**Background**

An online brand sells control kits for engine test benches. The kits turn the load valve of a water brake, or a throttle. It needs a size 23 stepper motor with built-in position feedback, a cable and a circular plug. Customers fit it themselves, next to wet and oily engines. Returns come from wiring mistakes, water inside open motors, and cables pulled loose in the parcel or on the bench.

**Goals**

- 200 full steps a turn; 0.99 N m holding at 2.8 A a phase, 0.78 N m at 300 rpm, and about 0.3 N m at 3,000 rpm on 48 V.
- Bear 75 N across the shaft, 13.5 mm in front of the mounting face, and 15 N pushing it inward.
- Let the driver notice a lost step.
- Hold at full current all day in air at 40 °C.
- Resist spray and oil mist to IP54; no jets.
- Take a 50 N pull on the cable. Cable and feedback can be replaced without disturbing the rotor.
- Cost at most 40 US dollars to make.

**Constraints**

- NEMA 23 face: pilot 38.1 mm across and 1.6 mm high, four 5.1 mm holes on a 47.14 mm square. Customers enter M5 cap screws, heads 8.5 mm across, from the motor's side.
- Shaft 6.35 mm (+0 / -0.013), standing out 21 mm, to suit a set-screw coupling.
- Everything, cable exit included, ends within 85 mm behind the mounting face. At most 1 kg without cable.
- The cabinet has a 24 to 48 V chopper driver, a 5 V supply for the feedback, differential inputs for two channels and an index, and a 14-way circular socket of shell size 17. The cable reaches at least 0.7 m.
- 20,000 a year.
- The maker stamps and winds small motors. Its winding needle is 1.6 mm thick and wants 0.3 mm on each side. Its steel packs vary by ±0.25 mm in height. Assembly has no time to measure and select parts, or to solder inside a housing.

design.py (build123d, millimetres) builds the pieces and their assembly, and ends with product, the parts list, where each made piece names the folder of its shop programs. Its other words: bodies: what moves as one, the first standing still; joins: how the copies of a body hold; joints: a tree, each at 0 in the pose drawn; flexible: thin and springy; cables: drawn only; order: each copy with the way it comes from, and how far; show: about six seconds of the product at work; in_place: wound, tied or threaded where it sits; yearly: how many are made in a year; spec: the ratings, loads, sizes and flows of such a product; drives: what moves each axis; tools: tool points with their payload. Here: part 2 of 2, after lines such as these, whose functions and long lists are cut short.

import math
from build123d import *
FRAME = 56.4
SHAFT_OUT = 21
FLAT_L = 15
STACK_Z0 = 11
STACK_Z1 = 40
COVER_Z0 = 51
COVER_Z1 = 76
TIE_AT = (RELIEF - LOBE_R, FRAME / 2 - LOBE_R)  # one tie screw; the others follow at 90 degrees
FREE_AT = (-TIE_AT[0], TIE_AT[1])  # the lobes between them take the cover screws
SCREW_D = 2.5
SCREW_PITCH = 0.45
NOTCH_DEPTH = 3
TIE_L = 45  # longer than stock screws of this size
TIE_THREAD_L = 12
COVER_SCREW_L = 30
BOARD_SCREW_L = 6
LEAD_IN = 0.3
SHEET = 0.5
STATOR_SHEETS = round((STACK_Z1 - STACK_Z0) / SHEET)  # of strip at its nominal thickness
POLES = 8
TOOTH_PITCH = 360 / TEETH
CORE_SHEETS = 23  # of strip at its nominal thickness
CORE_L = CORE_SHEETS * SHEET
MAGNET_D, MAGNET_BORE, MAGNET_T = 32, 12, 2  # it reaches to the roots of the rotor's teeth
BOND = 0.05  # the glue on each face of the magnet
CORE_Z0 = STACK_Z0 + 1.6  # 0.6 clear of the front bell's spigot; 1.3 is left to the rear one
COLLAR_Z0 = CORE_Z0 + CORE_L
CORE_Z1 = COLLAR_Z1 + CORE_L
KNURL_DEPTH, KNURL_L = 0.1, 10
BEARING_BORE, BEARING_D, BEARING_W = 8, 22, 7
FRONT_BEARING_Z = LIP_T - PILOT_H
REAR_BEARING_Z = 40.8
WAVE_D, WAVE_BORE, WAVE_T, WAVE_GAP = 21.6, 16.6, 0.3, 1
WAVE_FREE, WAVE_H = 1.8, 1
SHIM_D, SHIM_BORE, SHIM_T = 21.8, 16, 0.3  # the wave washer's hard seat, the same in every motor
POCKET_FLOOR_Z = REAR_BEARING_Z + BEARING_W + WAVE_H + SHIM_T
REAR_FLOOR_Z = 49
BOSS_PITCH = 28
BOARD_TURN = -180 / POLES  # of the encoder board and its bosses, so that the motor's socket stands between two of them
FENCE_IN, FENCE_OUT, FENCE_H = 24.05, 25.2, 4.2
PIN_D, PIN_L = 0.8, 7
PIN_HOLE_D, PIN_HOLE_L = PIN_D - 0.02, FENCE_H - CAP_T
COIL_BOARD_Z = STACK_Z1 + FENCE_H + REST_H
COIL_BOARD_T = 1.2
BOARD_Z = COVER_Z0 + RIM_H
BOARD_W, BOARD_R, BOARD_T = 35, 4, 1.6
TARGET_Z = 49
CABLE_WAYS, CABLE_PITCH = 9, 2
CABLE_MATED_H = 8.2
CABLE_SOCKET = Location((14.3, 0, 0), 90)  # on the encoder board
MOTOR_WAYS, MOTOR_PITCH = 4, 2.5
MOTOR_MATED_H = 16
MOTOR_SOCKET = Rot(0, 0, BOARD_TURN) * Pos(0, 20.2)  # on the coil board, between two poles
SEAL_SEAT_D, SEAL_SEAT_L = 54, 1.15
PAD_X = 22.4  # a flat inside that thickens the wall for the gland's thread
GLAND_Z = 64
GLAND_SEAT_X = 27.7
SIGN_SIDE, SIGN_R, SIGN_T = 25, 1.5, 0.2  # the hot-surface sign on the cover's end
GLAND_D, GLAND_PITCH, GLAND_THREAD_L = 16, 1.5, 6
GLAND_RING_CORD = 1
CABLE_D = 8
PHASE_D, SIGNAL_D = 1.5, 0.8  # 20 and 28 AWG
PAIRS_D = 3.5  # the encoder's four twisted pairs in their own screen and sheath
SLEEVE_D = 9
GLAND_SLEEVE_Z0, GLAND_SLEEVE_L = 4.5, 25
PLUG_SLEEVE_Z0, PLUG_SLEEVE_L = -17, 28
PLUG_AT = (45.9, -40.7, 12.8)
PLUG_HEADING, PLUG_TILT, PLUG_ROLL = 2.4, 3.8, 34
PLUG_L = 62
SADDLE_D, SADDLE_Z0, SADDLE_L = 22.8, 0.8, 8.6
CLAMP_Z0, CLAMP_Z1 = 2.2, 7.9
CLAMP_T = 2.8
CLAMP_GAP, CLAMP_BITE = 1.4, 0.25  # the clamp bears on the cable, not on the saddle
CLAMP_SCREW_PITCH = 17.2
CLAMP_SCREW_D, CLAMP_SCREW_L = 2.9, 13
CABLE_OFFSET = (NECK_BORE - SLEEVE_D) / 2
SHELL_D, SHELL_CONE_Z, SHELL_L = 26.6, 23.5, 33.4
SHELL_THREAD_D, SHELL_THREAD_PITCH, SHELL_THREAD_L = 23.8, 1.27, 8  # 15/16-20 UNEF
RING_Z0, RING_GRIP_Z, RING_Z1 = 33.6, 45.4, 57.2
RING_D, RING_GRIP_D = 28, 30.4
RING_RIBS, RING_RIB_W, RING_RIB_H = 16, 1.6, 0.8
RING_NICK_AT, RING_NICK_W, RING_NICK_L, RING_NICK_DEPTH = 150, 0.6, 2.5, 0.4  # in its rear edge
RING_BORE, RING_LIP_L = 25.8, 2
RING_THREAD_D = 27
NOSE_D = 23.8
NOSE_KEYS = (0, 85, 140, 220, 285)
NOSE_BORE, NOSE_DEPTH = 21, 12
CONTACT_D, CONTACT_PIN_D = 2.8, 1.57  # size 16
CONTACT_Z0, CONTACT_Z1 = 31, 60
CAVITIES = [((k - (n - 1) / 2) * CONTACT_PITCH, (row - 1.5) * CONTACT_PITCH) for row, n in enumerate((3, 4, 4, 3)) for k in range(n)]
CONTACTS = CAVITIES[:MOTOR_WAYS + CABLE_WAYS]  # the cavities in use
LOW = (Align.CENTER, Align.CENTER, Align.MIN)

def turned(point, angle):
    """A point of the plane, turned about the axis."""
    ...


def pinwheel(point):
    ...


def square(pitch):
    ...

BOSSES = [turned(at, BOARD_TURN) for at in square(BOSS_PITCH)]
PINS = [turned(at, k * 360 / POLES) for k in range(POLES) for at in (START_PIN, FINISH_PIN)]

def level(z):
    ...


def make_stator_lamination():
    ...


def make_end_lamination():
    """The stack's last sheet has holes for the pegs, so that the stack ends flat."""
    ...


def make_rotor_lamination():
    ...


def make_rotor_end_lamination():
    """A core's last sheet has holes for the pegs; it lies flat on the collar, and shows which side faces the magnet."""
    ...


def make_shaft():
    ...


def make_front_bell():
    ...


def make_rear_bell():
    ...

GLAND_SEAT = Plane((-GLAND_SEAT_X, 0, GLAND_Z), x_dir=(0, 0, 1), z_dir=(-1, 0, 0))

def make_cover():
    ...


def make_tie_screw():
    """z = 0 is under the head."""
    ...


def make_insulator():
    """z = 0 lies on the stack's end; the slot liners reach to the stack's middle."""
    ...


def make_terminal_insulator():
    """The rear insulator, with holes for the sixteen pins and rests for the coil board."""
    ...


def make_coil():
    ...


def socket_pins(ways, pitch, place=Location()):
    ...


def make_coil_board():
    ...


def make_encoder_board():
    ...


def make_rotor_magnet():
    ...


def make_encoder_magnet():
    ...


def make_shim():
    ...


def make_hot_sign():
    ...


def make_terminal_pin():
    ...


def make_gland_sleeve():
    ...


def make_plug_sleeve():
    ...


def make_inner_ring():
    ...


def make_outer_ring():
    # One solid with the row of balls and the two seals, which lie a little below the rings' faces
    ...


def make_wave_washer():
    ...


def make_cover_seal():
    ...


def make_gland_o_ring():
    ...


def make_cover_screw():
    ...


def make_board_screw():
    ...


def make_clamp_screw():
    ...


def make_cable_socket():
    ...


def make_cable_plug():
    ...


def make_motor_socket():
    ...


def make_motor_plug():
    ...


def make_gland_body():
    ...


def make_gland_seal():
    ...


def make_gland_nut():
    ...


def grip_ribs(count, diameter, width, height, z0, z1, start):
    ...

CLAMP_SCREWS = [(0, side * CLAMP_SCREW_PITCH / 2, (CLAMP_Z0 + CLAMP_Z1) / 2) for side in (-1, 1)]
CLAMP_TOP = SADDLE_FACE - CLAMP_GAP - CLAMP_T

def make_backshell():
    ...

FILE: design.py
def make_cable_clamp():
    with BuildPart() as clamp:
        with BuildSketch(level(CLAMP_Z0 + 0.1)):
            with Locations((CLAMP_TOP + CLAMP_T / 2, 0)):
                RectangleRounded(CLAMP_T, SADDLE_D, 0.6)
            with Locations((CLAMP_TOP + CLAMP_T / 2, 0)):
                RectangleRounded(6, CLAMP_SCREW_PITCH - 6.2, 2)
            with Locations((CABLE_OFFSET + CLAMP_BITE, 0)):
                Circle(SLEEVE_D / 2, mode=Mode.SUBTRACT)
        extrude(amount=CLAMP_Z1 - CLAMP_Z0 - 0.2)
        with Locations(*[Plane(at, z_dir=(-1, 0, 0)) for at in CLAMP_SCREWS]):
            Cylinder(CLAMP_SCREW_D / 2 + 0.15, SADDLE_D, mode=Mode.SUBTRACT)
    return clamp.part


def make_coupling_ring():
    lip, c = RING_Z0 + RING_LIP_L, LEAD_IN
    with BuildPart() as nut:
        with BuildSketch(Plane.XZ):
            Polygon((NOSE_D / 2 + 0.2, RING_Z0), (RING_D / 2 - c, RING_Z0), (RING_D / 2, RING_Z0 + c), (RING_D / 2, RING_GRIP_Z - 0.6),
                    (RING_GRIP_D / 2, RING_GRIP_Z + 0.4), (RING_GRIP_D / 2, RING_Z1 - 2 * c), (RING_GRIP_D / 2 - 2 * c, RING_Z1), (RING_THREAD_D / 2, RING_Z1),
                    (RING_THREAD_D / 2, RING_GRIP_Z + 1), (RING_BORE / 2, RING_GRIP_Z), (RING_BORE / 2, lip), (NOSE_D / 2 + 0.2, lip), align=None)
        revolve(axis=Axis.Z)
        add(grip_ribs(RING_RIBS, RING_GRIP_D, RING_RIB_W, RING_RIB_H, RING_GRIP_Z + 0.8, RING_Z1 - 1, 90))
        with Locations(Rot(0, 0, RING_NICK_AT) * Pos(RING_D / 2, 0, RING_Z0)):
            Box(2 * RING_NICK_DEPTH, RING_NICK_W, RING_NICK_L, align=LOW, mode=Mode.SUBTRACT)
    return nut.part


def make_plug_housing():
    rear, collar, r = SHELL_L - SHELL_THREAD_L, RING_Z0 + RING_LIP_L + 0.1, NOSE_D / 2
    with BuildPart() as housing:
        with BuildSketch(Plane.XZ):  # rear thread, the collar that the ring pulls on, and the nose round the pins
            Polygon((0, rear), (r - 0.6, rear), (r, rear + 0.6), (r, collar), (RING_BORE / 2 - 0.15, collar), (RING_BORE / 2 - 0.15, collar + 3), (r, collar + 3),
                    (r, PLUG_L - 0.6), (r - 0.6, PLUG_L), (0, PLUG_L), align=None)
        revolve(axis=Axis.Z)
        with BuildSketch(level(RING_GRIP_Z + 1)):
            with Locations(*[Location((*turned((r, 0), a), 0), a) for a in NOSE_KEYS]):
                Rectangle(1, 1.5)
        extrude(amount=PLUG_L - RING_GRIP_Z - 2.5)
        with Locations(level(PLUG_L)):
            Hole(NOSE_BORE / 2, NOSE_DEPTH)
            with Locations(*CAVITIES):
                Hole(CONTACT_D / 2)
    return housing.part


def make_contact():
    face = PLUG_L - NOSE_DEPTH
    with BuildPart() as pin:
        with BuildSketch(Plane.XZ) as half:
            Polygon((0, CONTACT_Z0), (CONTACT_D / 2, CONTACT_Z0), (CONTACT_D / 2, face), (CONTACT_PIN_D / 2, face + 0.6),
                    (CONTACT_PIN_D / 2, CONTACT_Z1), (0, CONTACT_Z1), align=None)
            fillet(half.vertices().group_by(Axis.Y)[-1].sort_by(Axis.X)[-1], 0.6)
        revolve(axis=Axis.Z)
    return pin.part


MOTOR = Location((0, 0, FRAME / 2), (-90, 0, 0))
ROTOR = MOTOR * Rot(0, 0, -17 * TOOTH_PITCH / 4)
GLAND = MOTOR * GLAND_SEAT.location
BOARD = MOTOR * Location((0, 0, BOARD_Z), BOARD_TURN)
BOARD_TOP = BOARD * Pos(0, 0, BOARD_T)
COIL_BOARD_TOP = MOTOR * Pos(0, 0, COIL_BOARD_Z + COIL_BOARD_T)
PLUG = Pos(PLUG_AT) * Rot(0, 0, PLUG_HEADING) * Rot(0, 90 - PLUG_TILT, 0) * Rot(0, 0, 90 + PLUG_ROLL)
OVER = Rot(180, 0, 0)
CORES = [ROTOR * Pos(0, 0, CORE_Z0), ROTOR * Pos(0, 0, CORE_Z1) * OVER]

if __name__ == "__main__":
    stator_lamination, rotor_lamination, rotor_end_lamination = make_stator_lamination(), make_rotor_lamination(), make_rotor_end_lamination()
    coil, terminal_pin, inner_ring, outer_ring, contact = make_coil(), make_terminal_pin(), make_inner_ring(), make_outer_ring(), make_contact()
    tie_screw, cover_screw, board_screw, clamp_screw = make_tie_screw(), make_cover_screw(), make_board_screw(), make_clamp_screw()
    assembly = Compound(children=[
        MOTOR * make_front_bell(),  # Front bell-1
        MOTOR * make_rear_bell(),  # Rear bell-1
        MOTOR * make_cover(),  # Cover-1
        MOTOR * Pos(0, 0, COVER_Z1) * make_hot_sign(),  # Hot sign-1
        *[MOTOR * Pos(0, 0, STACK_Z0 + k * SHEET) * stator_lamination for k in range(STATOR_SHEETS - 1)],  # Stator lamination
        MOTOR * Pos(0, 0, STACK_Z1 - SHEET) * make_end_lamination(),  # End lamination-1
        MOTOR * Pos(0, 0, STACK_Z0) * OVER * make_insulator(),  # Insulator-1
        MOTOR * Pos(0, 0, STACK_Z1) * make_terminal_insulator(),  # Terminal insulator-1
        *[MOTOR * Pos(*at, STACK_Z1 + FENCE_H - PIN_HOLE_L) * terminal_pin for at in PINS],  # Terminal pin
        *[MOTOR * Location((0, 0, (STACK_Z0 + STACK_Z1) / 2), k * 360 / POLES) * coil for k in range(POLES)],  # Coil
        MOTOR * Pos(0, 0, COIL_BOARD_Z) * make_coil_board(),  # Coil board-1
        ROTOR * make_shaft(),  # Shaft-1
        *[core * Pos(0, 0, k * SHEET) * rotor_lamination for core in CORES for k in range(CORE_SHEETS - 1)],  # Rotor lamination
        *[core * Pos(0, 0, CORE_L - SHEET) * rotor_end_lamination for core in CORES],  # Rotor end lamination
        ROTOR * Pos(0, 0, COLLAR_Z0 + BOND) * make_rotor_magnet(),  # Rotor magnet-1
        ROTOR * Pos(0, 0, TARGET_Z) * make_encoder_magnet(),  # Encoder magnet-1
        *[ROTOR * Pos(0, 0, z) * inner_ring for z in (FRONT_BEARING_Z, REAR_BEARING_Z)],  # Bearing inner ring
        *[MOTOR * Pos(0, 0, z) * outer_ring for z in (FRONT_BEARING_Z, REAR_BEARING_Z)],  # Bearing outer ring
        MOTOR * Pos(0, 0, REAR_BEARING_Z + BEARING_W) * make_wave_washer(),  # Wave washer-1
        MOTOR * Pos(0, 0, POCKET_FLOOR_Z - SHIM_T) * make_shim(),  # Shim-1
        *[MOTOR * Pos(*at, NOTCH_DEPTH) * OVER * tie_screw for at in pinwheel(TIE_AT)],  # Tie screw
        BOARD * make_encoder_board(),  # Encoder board-1
        *[BOARD_TOP * Pos(at) * board_screw for at in square(BOSS_PITCH)],  # Board screw
        BOARD_TOP * CABLE_SOCKET * make_cable_socket(),  # Cable socket-1
        BOARD_TOP * CABLE_SOCKET * make_cable_plug(),  # Cable plug-1
        COIL_BOARD_TOP * MOTOR_SOCKET * make_motor_socket(),  # Motor socket-1
        COIL_BOARD_TOP * MOTOR_SOCKET * make_motor_plug(),  # Motor plug-1
        MOTOR * Pos(0, 0, COVER_Z0 + SEAL_SEAT_L / 2) * make_cover_seal(),  # Cover seal-1
        *[MOTOR * Pos(*at, COVER_Z1 - NOTCH_DEPTH) * cover_screw for at in pinwheel(FREE_AT)],  # Cover screw
        GLAND * make_gland_body(),  # Gland body-1
        GLAND * make_gland_seal(),  # Gland seal-1
        GLAND * make_gland_nut(),  # Gland nut-1
        GLAND * Pos(0, 0, 0.375 * GLAND_RING_CORD) * make_gland_o_ring(),  # Gland O-ring-1
        GLAND * Pos(0, 0, GLAND_SLEEVE_Z0) * make_gland_sleeve(),  # Gland sleeve-1
        PLUG * Pos(CABLE_OFFSET, 0, PLUG_SLEEVE_Z0) * make_plug_sleeve(),  # Plug sleeve-1
        PLUG * make_backshell(),  # Backshell-1
        PLUG * make_cable_clamp(),  # Cable clamp-1
        *[PLUG * Pos(CLAMP_TOP, y, z) * Rot(0, -90, 0) * clamp_screw for x, y, z in CLAMP_SCREWS],  # Clamp screw
        PLUG * make_plug_housing(),  # Plug housing-1
        PLUG * make_coupling_ring(),  # Coupling ring-1
        *[PLUG * Pos(at) * contact for at in CONTACTS],  # Contact
    ])


def spot(frame, point):
    return [round(v, 3) for v in (frame * Pos(point)).position]


def way(frame, direction):
    return [round(v, 4) for v in ((frame * Pos(direction)).position - frame.position).normalized()]


def via(frame, point, direction):
    return ["frame", spot(frame, point), way(frame, direction)]


def copies(name, last, first=1):
    return [f"{name}-{k}" for k in range(first, last + 1)]


def put(names, side, travel):
    return {"put": [names] if isinstance(names, str) else names, "from": side, "travel": travel}


def stacked(names, side):
    return [{"put": names[:1]}, *[put(name, side, 5) for name in names[1:]]]


def thread(male, d, pitch, start, end):
    return {"male": male, "d": d, "pitch": pitch, "from": list(start), "to": list(end)}


FRONT, REAR, LEFT = [0, -1, 0], [0, 1, 0], [-1, 0, 0]
NOSE, TAIL, CLAMP_SIDE = way(PLUG, (0, 0, 1)), way(PLUG, (0, 0, -1)), way(PLUG, (-1, 0, 0))
STACK = copies("Stator lamination", STATOR_SHEETS - 1) + ["End lamination-1"]
FRONT_CORE = copies("Rotor lamination", CORE_SHEETS - 1) + ["Rotor end lamination-1"]
REAR_CORE = copies("Rotor lamination", 2 * (CORE_SHEETS - 1), CORE_SHEETS) + ["Rotor end lamination-2"]
TERMINALS = copies("Terminal pin", len(PINS))
COILS = copies("Coil", POLES)
COUPLING_AT = spot(MOTOR, (0, 0, FLAT_L / 2 - SHAFT_OUT))
GLAND_UNIT = "brass cable gland M16 x 1.5, 20 across flats, cable 4.5 to 10 mm, IP68"
PLUG_UNIT = "circular plug CPC 17-14 with coupling ring and 13 crimp pins, 600 V 13 A"
CLAMP_UNIT = "CPC cable clamp, shell size 17"

CABLE_LOOPS = [(-73, 60.5, 26.5), (-97, 49, 19.5), (-120, 27, 11), (-119, -8, 5), (-97, -36, 4.1), (-61, -47, 6), (-25, -45, 11.5),
               (5, -37.5, 14), (28.5, -16.5, 10), (42.5, 17, 5), (40, 58, 4.1), (25, 92, 4.1), (-3, 117, 6.5), (-35, 126, 12), (-63, 118, 19),
               (-82.5, 88.5, 27), (-90, 50.5, 30), (-81, 14, 24), (-60.5, -12.5, 13), (-31, -30, 4.4), (2, -37, 5)]
JACKET_END = GLAND_THREAD_L - 1  # how far the jacket reaches past the gland's seat

# Inside the jacket the four phases lie on one side, and the encoder's screened pairs on the other.
PAIRS_OFFSET = 1.5
PHASES_IN_JACKET = [turned((-2.5, 0), angle) for angle in (52.5, 17.5, -52.5, -17.5)]
SIGNALS_IN_PAIRS = sorted(turned((1.2, 0), 360 * k / CABLE_WAYS) for k in range(CABLE_WAYS))
PHASE_COLOURS = ["blue", "green", "black", "red"]  # B-, A-, A+, B+
SIGNAL_COLOURS = ["grey", "yellow", "#d8d08c", "brown", "#c8a078", "pink", "violet", "white", "orange"]

# The service loop under the cover: 90 to 105 of phase wire and 125 of pairs, for plugs 35 to 40 from the gland.
# The cover can be lifted by 60, or laid beside the motor, with its gland tight and both plugs in
PHASE_LANES = [(19.8, 69.5), (21.5, 69.5), (19.8, 71.2), (21.5, 71.2)]  # radius, and z before the drop into the plug
PHASE_CLIMB = [(-125, 6), (-80, 3), (-35, 0), (10, 0)]  # angle round the wall, and how far it still has to rise
PHASE_BEND = 6
PAIRS_BEND, PAIRS_SWERVE, PAIRS_LOOP_R, PAIRS_LOOP_TURN, PAIRS_RISE = 12.5, 55, 13, 400, 6
SIGNAL_BEND = 3.2


def main_cable():
    start, end = via(GLAND, (0, 0, GLAND_SLEEVE_Z0 + GLAND_SLEEVE_L), (0, 0, 1)), via(PLUG, (CABLE_OFFSET, 0, PLUG_SLEEVE_Z0), (0, 0, 1))
    points = [Vector(p) for p in (start[1], *CABLE_LOOPS, end[1])]
    loops = [via(Location(), b, (b - a).normalized() + (c - b).normalized()) for a, b, c in zip(points, points[1:], points[2:])]
    return {"d": CABLE_D, "finish": "#48494c plastic",
            "through": [via(GLAND, (0, 0, -JACKET_END), (0, 0, 1)), start, *loops, end, via(PLUG, (CABLE_OFFSET, 0, PLUG_SLEEVE_Z0 + PLUG_SLEEVE_L), (0, 0, 1))]}


def conductor(d, colour, *through):
    return {"d": d, "finish": f"{colour} plastic", "through": list(through)}


def into_plug(frame, coming, at, top, bend):
    """A conductor's last stretch: level toward its cavity, then bent down into it."""
    ray = Vector(at[0] - coming.X, at[1] - coming.Y).normalized()
    return [via(frame, Vector(*at, coming.Z) - ray * bend, ray), via(frame, (*at, coming.Z - bend), (0, 0, -1)), via(frame, (*at, top - 1.9), (0, 0, -1))]


def phases_in_cover():
    """From the jacket each turns aside, runs two thirds of the way round the wall, and drops into the motor's plug."""
    x0, top, wires = JACKET_END - GLAND_SEAT_X, COIL_BOARD_Z + COIL_BOARD_T + MOTOR_MATED_H, []
    cavities = socket_pins(MOTOR_WAYS, MOTOR_PITCH, MOTOR_SOCKET)[::-1]
    for colour, (u, v), (r, z), at in zip(PHASE_COLOURS, PHASES_IN_JACKET, PHASE_LANES, cavities):
        bend, last = PHASE_BEND + (PHASE_LANES[-1][0] - r) / 2, math.degrees(math.atan2(at[1], at[0]) - PHASE_BEND / r)
        entry = [via(MOTOR, (x0, u, GLAND_Z + v), (1, 0, 0)), via(MOTOR, (x0 + bend, u - bend, GLAND_Z + v), (0, -1, 0))]
        lane = [via(MOTOR, (*turned((r, 0), a), z - low), (*turned((0, 1), a), 0.15 * bool(low))) for a, low in PHASE_CLIMB]
        wires.append(conductor(PHASE_D, colour, *entry, *lane, *into_plug(MOTOR, Vector(*turned((r, 0), last), z), at, top, PHASE_BEND)))
    return wires


def pairs_in_cover():
    """The screened pairs lie in one rising turn, then fan out to the encoder's plug."""
    start = Vector(JACKET_END - GLAND_SEAT_X, PAIRS_OFFSET, GLAND_Z)
    centre = start + Vector(0, -PAIRS_BEND) + Vector(turned((0, PAIRS_BEND + PAIRS_LOOP_R), -PAIRS_SWERVE))
    climb = PAIRS_RISE / (PAIRS_LOOP_R * math.radians(PAIRS_LOOP_TURN))
    loop = [MOTOR * Pos(centre) * Rot(0, 0, turn - PAIRS_SWERVE) * Pos(0, -PAIRS_LOOP_R, PAIRS_RISE * turn / PAIRS_LOOP_TURN) for turn in range(0, PAIRS_LOOP_TURN + 1, 40)]
    wires = [conductor(PAIRS_D, "black", via(MOTOR, start, (1, 0, 0)), *[via(place, (0, 0, 0), (1, 0, climb)) for place in loop])]
    for colour, (u, v), at in zip(SIGNAL_COLOURS, SIGNALS_IN_PAIRS, socket_pins(CABLE_WAYS, CABLE_PITCH, CABLE_SOCKET)):
        coming = (BOARD_TOP.inverse() * loop[-1] * Pos(0, u, v)).position
        wires.append(conductor(SIGNAL_D, colour, via(loop[-1], (0, u, v), (1, 0, 0)), *into_plug(BOARD_TOP, coming, at, CABLE_MATED_H, SIGNAL_BEND)))
    return wires


def conductors_in_plug():
    """The phases take the cavities on one side."""
    cores = [(PHASE_D, colour, at) for colour, at in zip(PHASE_COLOURS, PHASES_IN_JACKET)]
    cores += [(SIGNAL_D, colour, (PAIRS_OFFSET + u, v)) for colour, (u, v) in zip(SIGNAL_COLOURS, SIGNALS_IN_PAIRS)]
    return [conductor(d, colour, via(PLUG, (CABLE_OFFSET + v, u, PLUG_SLEEVE_Z0 + PLUG_SLEEVE_L), (0, 0, 1)),
                      via(PLUG, (x, y, CONTACT_Z0 - 6), (0, 0, 1)), via(PLUG, (x, y, CONTACT_Z0), (0, 0, 1)))
            for (d, colour, (u, v)), (x, y) in zip(cores, CONTACTS)]


product = {
    "name": "NEMA 23 hybrid stepper motor with encoder, cable and circular plug",
    "yearly": 20000,
    "pieces": {
        "Front bell": {"folder": "front_bell", "material": "aluminium A380", "finish": "aluminium", "inside": "black paint"},
        "Rear bell": {"folder": "rear_bell", "material": "aluminium A380", "finish": "black paint",
                      "threads": [*[thread(False, SCREW_D, SCREW_PITCH, (*at, STACK_Z1), (*at, COVER_Z0)) for at in pinwheel(TIE_AT) + pinwheel(FREE_AT)],
                                  *[thread(False, SCREW_D, SCREW_PITCH, (*at, REAR_FLOOR_Z), (*at, BOARD_Z)) for at in BOSSES]]},
        "Cover": {"folder": "cover", "material": "aluminium A380", "finish": "black paint",
                  "threads": [thread(False, GLAND_D, GLAND_PITCH, (-GLAND_SEAT_X, 0, GLAND_Z), (-PAD_X, 0, GLAND_Z))]},
        # The stator is honed and painted as a stack, the rotor ground and oiled on its shaft; each sheet lists its share
        "Stator lamination": {"folder": "stator_lamination", "material": "electrical steel M400-50A", "finish": "black paint"},
        "End lamination": {"folder": "end_lamination", "material": "electrical steel M400-50A", "finish": "black paint"},
        "Rotor lamination": {"folder": "rotor_lamination", "material": "electrical steel M400-50A", "finish": "steel"},
        "Rotor end lamination": {"folder": "rotor_end_lamination", "material": "electrical steel M400-50A", "finish": "steel"},
        "Shaft": {"folder": "shaft", "material": "stainless steel 303", "finish": "stainless steel"},
        "Insulator": {"folder": "insulator", "material": "PA6-GF30 V0", "finish": "#e4dcc0 plastic"},
        "Terminal insulator": {"folder": "terminal_insulator", "material": "PA6-GF30 V0", "finish": "#e4dcc0 plastic"},
        "Terminal pin": {"bought": f"coil former pin {PIN_D} x {PIN_L}, tinned phosphor bronze, with a knurled foot", "material": "phosphor bronze", "finish": "tin", "grams": 0.03},
        # Enamelled wire, class F, wound in place by a needle whose way is given as a wire-bending program
        "Coil": {"folder": "coil", "material": "copper", "finish": "copper", "flexible": True},
        "Coil board": {"folder": "coil_board", "material": "FR4", "finish": "green"},
        "Encoder board": {"folder": "encoder_board", "material": "FR4", "finish": "green"},
        "Rotor magnet": {"bought": f"ring magnet {MAGNET_D} x {MAGNET_BORE} x {MAGNET_T}, oriented along, neodymium N35SH", "material": "neodymium", "finish": "nickel", "grams": 10.4},
        "Encoder magnet": {"bought": "disc magnet 6 x 2.5, magnetised across, neodymium N35H", "material": "neodymium", "finish": "nickel", "grams": 0.5},
        "Bearing inner ring": {"bought": "BEARING 608", "finish": "steel"},
        "Bearing outer ring": {"bought": "BEARING 608", "finish": "blackened steel"},
        "Wave washer": {"bought": f"gapped wave spring washer for bearing 608, {WAVE_D} x {WAVE_BORE} x {WAVE_T}, {WAVE_FREE} free, 42 N at {WAVE_H}",
                        "material": "spring steel", "finish": "blackened steel", "grams": 0.35, "flexible": True},
        "Shim": {"bought": f"shim ring DIN 988 16 x 22 x {SHIM_T}, steel", "material": "spring steel", "finish": "steel", "grams": 0.4},
        "Tie screw": {"folder": "tie_screw", "material": "bolt steel 23MnB4", "finish": "zinc steel",
                      "threads": [thread(True, SCREW_D, SCREW_PITCH, (0, 0, TIE_THREAD_L - TIE_L), (0, 0, -TIE_L))]},
        "Cover screw": {"bought": f"ISO7045 M2.5x{COVER_SCREW_L}", "finish": "zinc steel"},
        "Board screw": {"bought": f"ISO7045 M2.5x{BOARD_SCREW_L}", "finish": "zinc steel"},
        "Cover seal": {"bought": "ORING 50x1.5", "material": "rubber NBR"},
        "Hot sign": {"bought": f"self-adhesive hot-surface sign ISO 7010 W017, sides {SIGN_SIDE}, printed polyamide, to 100 C", "material": "PA6", "finish": "yellow plastic", "grams": 0.06},
        "Gland O-ring": {"bought": "ORING 16x1", "material": "rubber NBR"},
        # Sockets and plugs are nylon with tinned contacts, each drawn as one solid
        "Cable socket": {"bought": "board socket Molex Micro-Latch 53253-0970, 9 pins, 2 A, to 105 C", "material": "PA6", "finish": "white plastic", "grams": 0.5},
        "Cable plug": {"bought": "crimp plug Molex Micro-Latch 51065-0900 with contacts, 2 A, to 105 C", "material": "PA6", "finish": "white plastic", "grams": 0.6},
        "Motor socket": {"bought": "board socket Molex Nano-Fit 105309-1104, 4 pins, 8 A, to 105 C", "material": "PA6", "finish": "black plastic", "grams": 0.7},
        "Motor plug": {"bought": "latching crimp plug Molex Nano-Fit 105307-1204 with contacts, 8 A, to 105 C", "material": "PA6", "finish": "black plastic", "grams": 0.8},
        "Gland body": {"bought": GLAND_UNIT, "material": "brass", "finish": "nickel", "grams": 21, "threads": [thread(True, GLAND_D, GLAND_PITCH, (0, 0, 0), (0, 0, -GLAND_THREAD_L))]},
        "Gland seal": {"bought": GLAND_UNIT, "material": "rubber", "finish": "black rubber", "grams": 0.8},
        "Gland nut": {"bought": GLAND_UNIT, "material": "brass", "finish": "nickel", "grams": 18},
        "Gland sleeve": {"bought": "heat-shrink sleeve 12/4, 25 long, polyolefin, lined with adhesive", "material": "LDPE", "finish": "black rubber", "grams": 0.4, "flexible": True},
        "Plug sleeve": {"bought": "heat-shrink sleeve 12/4, 28 long, polyolefin, lined with adhesive", "material": "LDPE", "finish": "black rubber", "grams": 0.45, "flexible": True},
        "Backshell": {"bought": CLAMP_UNIT, "material": "PA6", "finish": "black plastic", "grams": 7,
                      "threads": [thread(False, SHELL_THREAD_D, SHELL_THREAD_PITCH, (0, 0, SHELL_L), (0, 0, SHELL_L - SHELL_THREAD_L - 1))]},
        "Cable clamp": {"bought": CLAMP_UNIT, "material": "PA6", "finish": "black plastic", "grams": 0.5},
        "Clamp screw": {"bought": "TAPPING 2.9x13", "finish": "zinc steel"},
        "Plug housing": {"bought": PLUG_UNIT, "material": "PA6-GF30", "finish": "black plastic", "grams": 13,
                         "threads": [thread(True, SHELL_THREAD_D, SHELL_THREAD_PITCH, (0, 0, SHELL_L), (0, 0, SHELL_L - SHELL_THREAD_L))]},
        "Coupling ring": {"bought": PLUG_UNIT, "material": "PA6-GF30", "finish": "black plastic", "grams": 4.4},
        "Contact": {"bought": PLUG_UNIT, "material": "brass", "finish": "tin", "grams": 0.4},
    },
    "bodies": {
        "frame": ["Front bell-1"],
        "rotor": ["Shaft-1", *FRONT_CORE, *REAR_CORE, "Rotor magnet-1", "Encoder magnet-1", *copies("Bearing inner ring", 2)],
        "coupling ring": ["Coupling ring-1"],
    },
    "joins": [
        # The dies stack the sheets, and each peg swells in the next one's pit, so stator and cores leave the press as finished packs
        *[[a, b, "press"] for pack in (STACK, FRONT_CORE, REAR_CORE) for a, b in zip(pack, pack[1:])],
        *[[sheet, "Shaft-1", "press"] for core in (FRONT_CORE, REAR_CORE) for sheet in core[-round(KNURL_L / SHEET):-1]],
        *[["Rotor magnet-1", core[-1], "glue"] for core in (FRONT_CORE, REAR_CORE)],
        *[[inner, "Shaft-1", "press"] for inner in copies("Bearing inner ring", 2)],
        ["Encoder magnet-1", "Shaft-1", "glue"],
        ["Hot sign-1", "Cover-1", "glue"],
        *[[pin, "Terminal insulator-1", "press"] for pin in TERMINALS],
        *[[COILS[k // 2], pin, "solder"] for k, pin in enumerate(TERMINALS)],
        *[[pin, "Coil board-1", "solder"] for pin in TERMINALS],
        ["Motor socket-1", "Coil board-1", "solder"],
        ["Cable socket-1", "Encoder board-1", "solder"],
        ["Motor plug-1", "Motor socket-1", "snap"],
        ["Cable plug-1", "Cable socket-1", "press"],  # sprung contacts and a detent hold it, and it pulls off by hand
        ["Gland sleeve-1", "Gland seal-1", "press"],  # the gland's nut squeezes the seal onto it
        ["Plug sleeve-1", "Cable clamp-1", "clamp"],
    ],
    "joints": [{"name": "shaft", "type": "hinge", "on": "frame", "moves": "rotor", "at": spot(MOTOR, (0, 0, 0)), "axis": FRONT},
               {"name": "coupling", "type": "hinge", "on": "frame", "moves": "coupling ring", "at": spot(PLUG, (0, 0, RING_Z0)), "axis": NOSE}],
    # 50 teeth and two phases give 200 steps a turn; 0.99 N m holding, 0.78 N m running at 300 rpm, 0.3 N m at 3000 rpm on 48 V.
    "drives": [{"joint": "shaft", "by": [STACK[CORE_SHEETS // 2], FRONT_CORE[CORE_SHEETS // 2]], "rated": 0.78, "peak": 0.99, "speed": 18000, "brake": False}],
    "tools": [{"on": "Shaft-1", "at": COUPLING_AT, "payload_kg": 0}],  # its load is a torque
    # Rails, all from the driver outside, whose stop button cuts the phases:
    #   phases A (black, green) and B (red, blue): chopped from 24 to 48 V, 2.8 A each, 4 A at a microstep's peak; four coils in series,
    #     0.57 ohm, 3 mH. Plug, 20 AWG cores, the motor's 8 A plug and socket, coil board, pins. They keep clear of the encoder board.
    #   5 V, 120 mA with terminated lines (orange; ground white): plug, a twisted pair, J1.9 and J1.8, fuse, clamp, the encoder U1 and its line driver U2.
    #   Encoder channels A, B and index (yellow, brown, violet, each with its paler complement): RS-422 from U2, J1.2 to J1.7, three twisted
    #     pairs, plug, the driver's differential inputs. The four pairs have a screen of their own, inside the cable's overall screen.
    #   The two screens' drain (grey): plug, J1.1, and a board screw to the frame. There is no brake.
    # The conductors run unbroken through the jacket, and are drawn only where they leave it
    "cables": [main_cable(), *phases_in_cover(), *pairs_in_cover(), *conductors_in_plug()],
    "order": [
        {"group": "coil board", "steps": [
            {"put": ["Coil board-1"]},
            put("Motor socket-1", REAR, 10)]},
        {"group": "stator", "steps": [
            *stacked(STACK, REAR),
            put("Insulator-1", FRONT, 25),
            put("Terminal insulator-1", REAR, 25),
            put(TERMINALS, REAR, 10),
            *[{"put": [coil], "in_place": "wound"} for coil in COILS],
            put("@coil board", REAR, 10)]},
        {"group": "front core", "steps": stacked(FRONT_CORE, REAR)},
        {"group": "rear core", "steps": stacked(REAR_CORE, FRONT)},
        {"group": "rotor", "steps": [
            {"put": ["Shaft-1"]},
            put("@front core", FRONT, 50),
            put("Rotor magnet-1", REAR, 35),
            put("@rear core", REAR, 35),
            put(["Bearing inner ring-1", "Bearing outer ring-1"], FRONT, 35),
            put(["Bearing inner ring-2", "Bearing outer ring-2"], REAR, 20)]},
        # Sleeves, gland and backshell go onto the cable first; its conductors are crimped and latched in afterwards
        {"group": "plug", "steps": [
            {"put": ["Plug housing-1", "Coupling ring-1", *copies("Contact", len(CONTACTS))]},
            put("Backshell-1", TAIL, 20),
            put("Plug sleeve-1", TAIL, 20),
            put("Cable clamp-1", CLAMP_SIDE, 15),
            put(copies("Clamp screw", 2), CLAMP_SIDE, 20)]},
        {"group": "cover", "steps": [
            {"put": ["Cover-1"]},
            put("Hot sign-1", REAR, 10),
            put("Gland O-ring-1", LEFT, 10),
            put("Gland body-1", LEFT, 15),
            put("Gland seal-1", LEFT, 15),
            put("Gland sleeve-1", LEFT, 25),
            put("Gland nut-1", LEFT, 35)]},
        {"group": "encoder", "steps": [
            {"put": ["Encoder board-1"]},
            put("Cable socket-1", REAR, 10)]},
        {"put": ["Rear bell-1"]},
        put("Shim-1", FRONT, 20),
        put("Wave washer-1", FRONT, 20),
        put("@stator", FRONT, 25),  # its socket passes through the window
        put("@rotor", FRONT, 55),
        put("Front bell-1", FRONT, 40),
        put(copies("Tie screw", 4), FRONT, 55),  # these, the board screws and the cover screws go in with thread locker
        put("Encoder magnet-1", REAR, 10),  # after the rotor is magnetised in the closed motor
        put("@encoder", REAR, 10),
        put(copies("Board screw", 4), REAR, 15),
        put("Cover seal-1", REAR, 20),
        put(["Motor plug-1", "Cable plug-1"], REAR, 12),  # the cover lies beside the motor, on the service loop
        put("@cover", REAR, 25),
        put(copies("Cover screw", 4), REAR, 40),
        put("@plug", [0, 0, 1], 40),
    ],
    "show": [{"move": {"shaft": 90}, "seconds": 1}, {"move": {"shaft": 54}, "seconds": 0.7}, {"move": {"shaft": 0}, "seconds": 0.8},
             {"move": {"shaft": 720}, "seconds": 3.5, "steady": True}],
    "spec": {
        "grams": 850,  # an estimate: 680 for the bare motor, the rest for cover, gland, encoder and plug
        "volts": 48,
        "mates": [["Front bell-1", "NEMA 23"]],
        "loads": [{"joint": "shaft", "newton_metres": 0.99}, {"on": "Shaft-1", "newtons": 75, "way": [0, 0, -1], "at": COUPLING_AT},
                  {"on": "Shaft-1", "newtons": 15, "way": REAR, "at": COUPLING_AT}],
    },
}
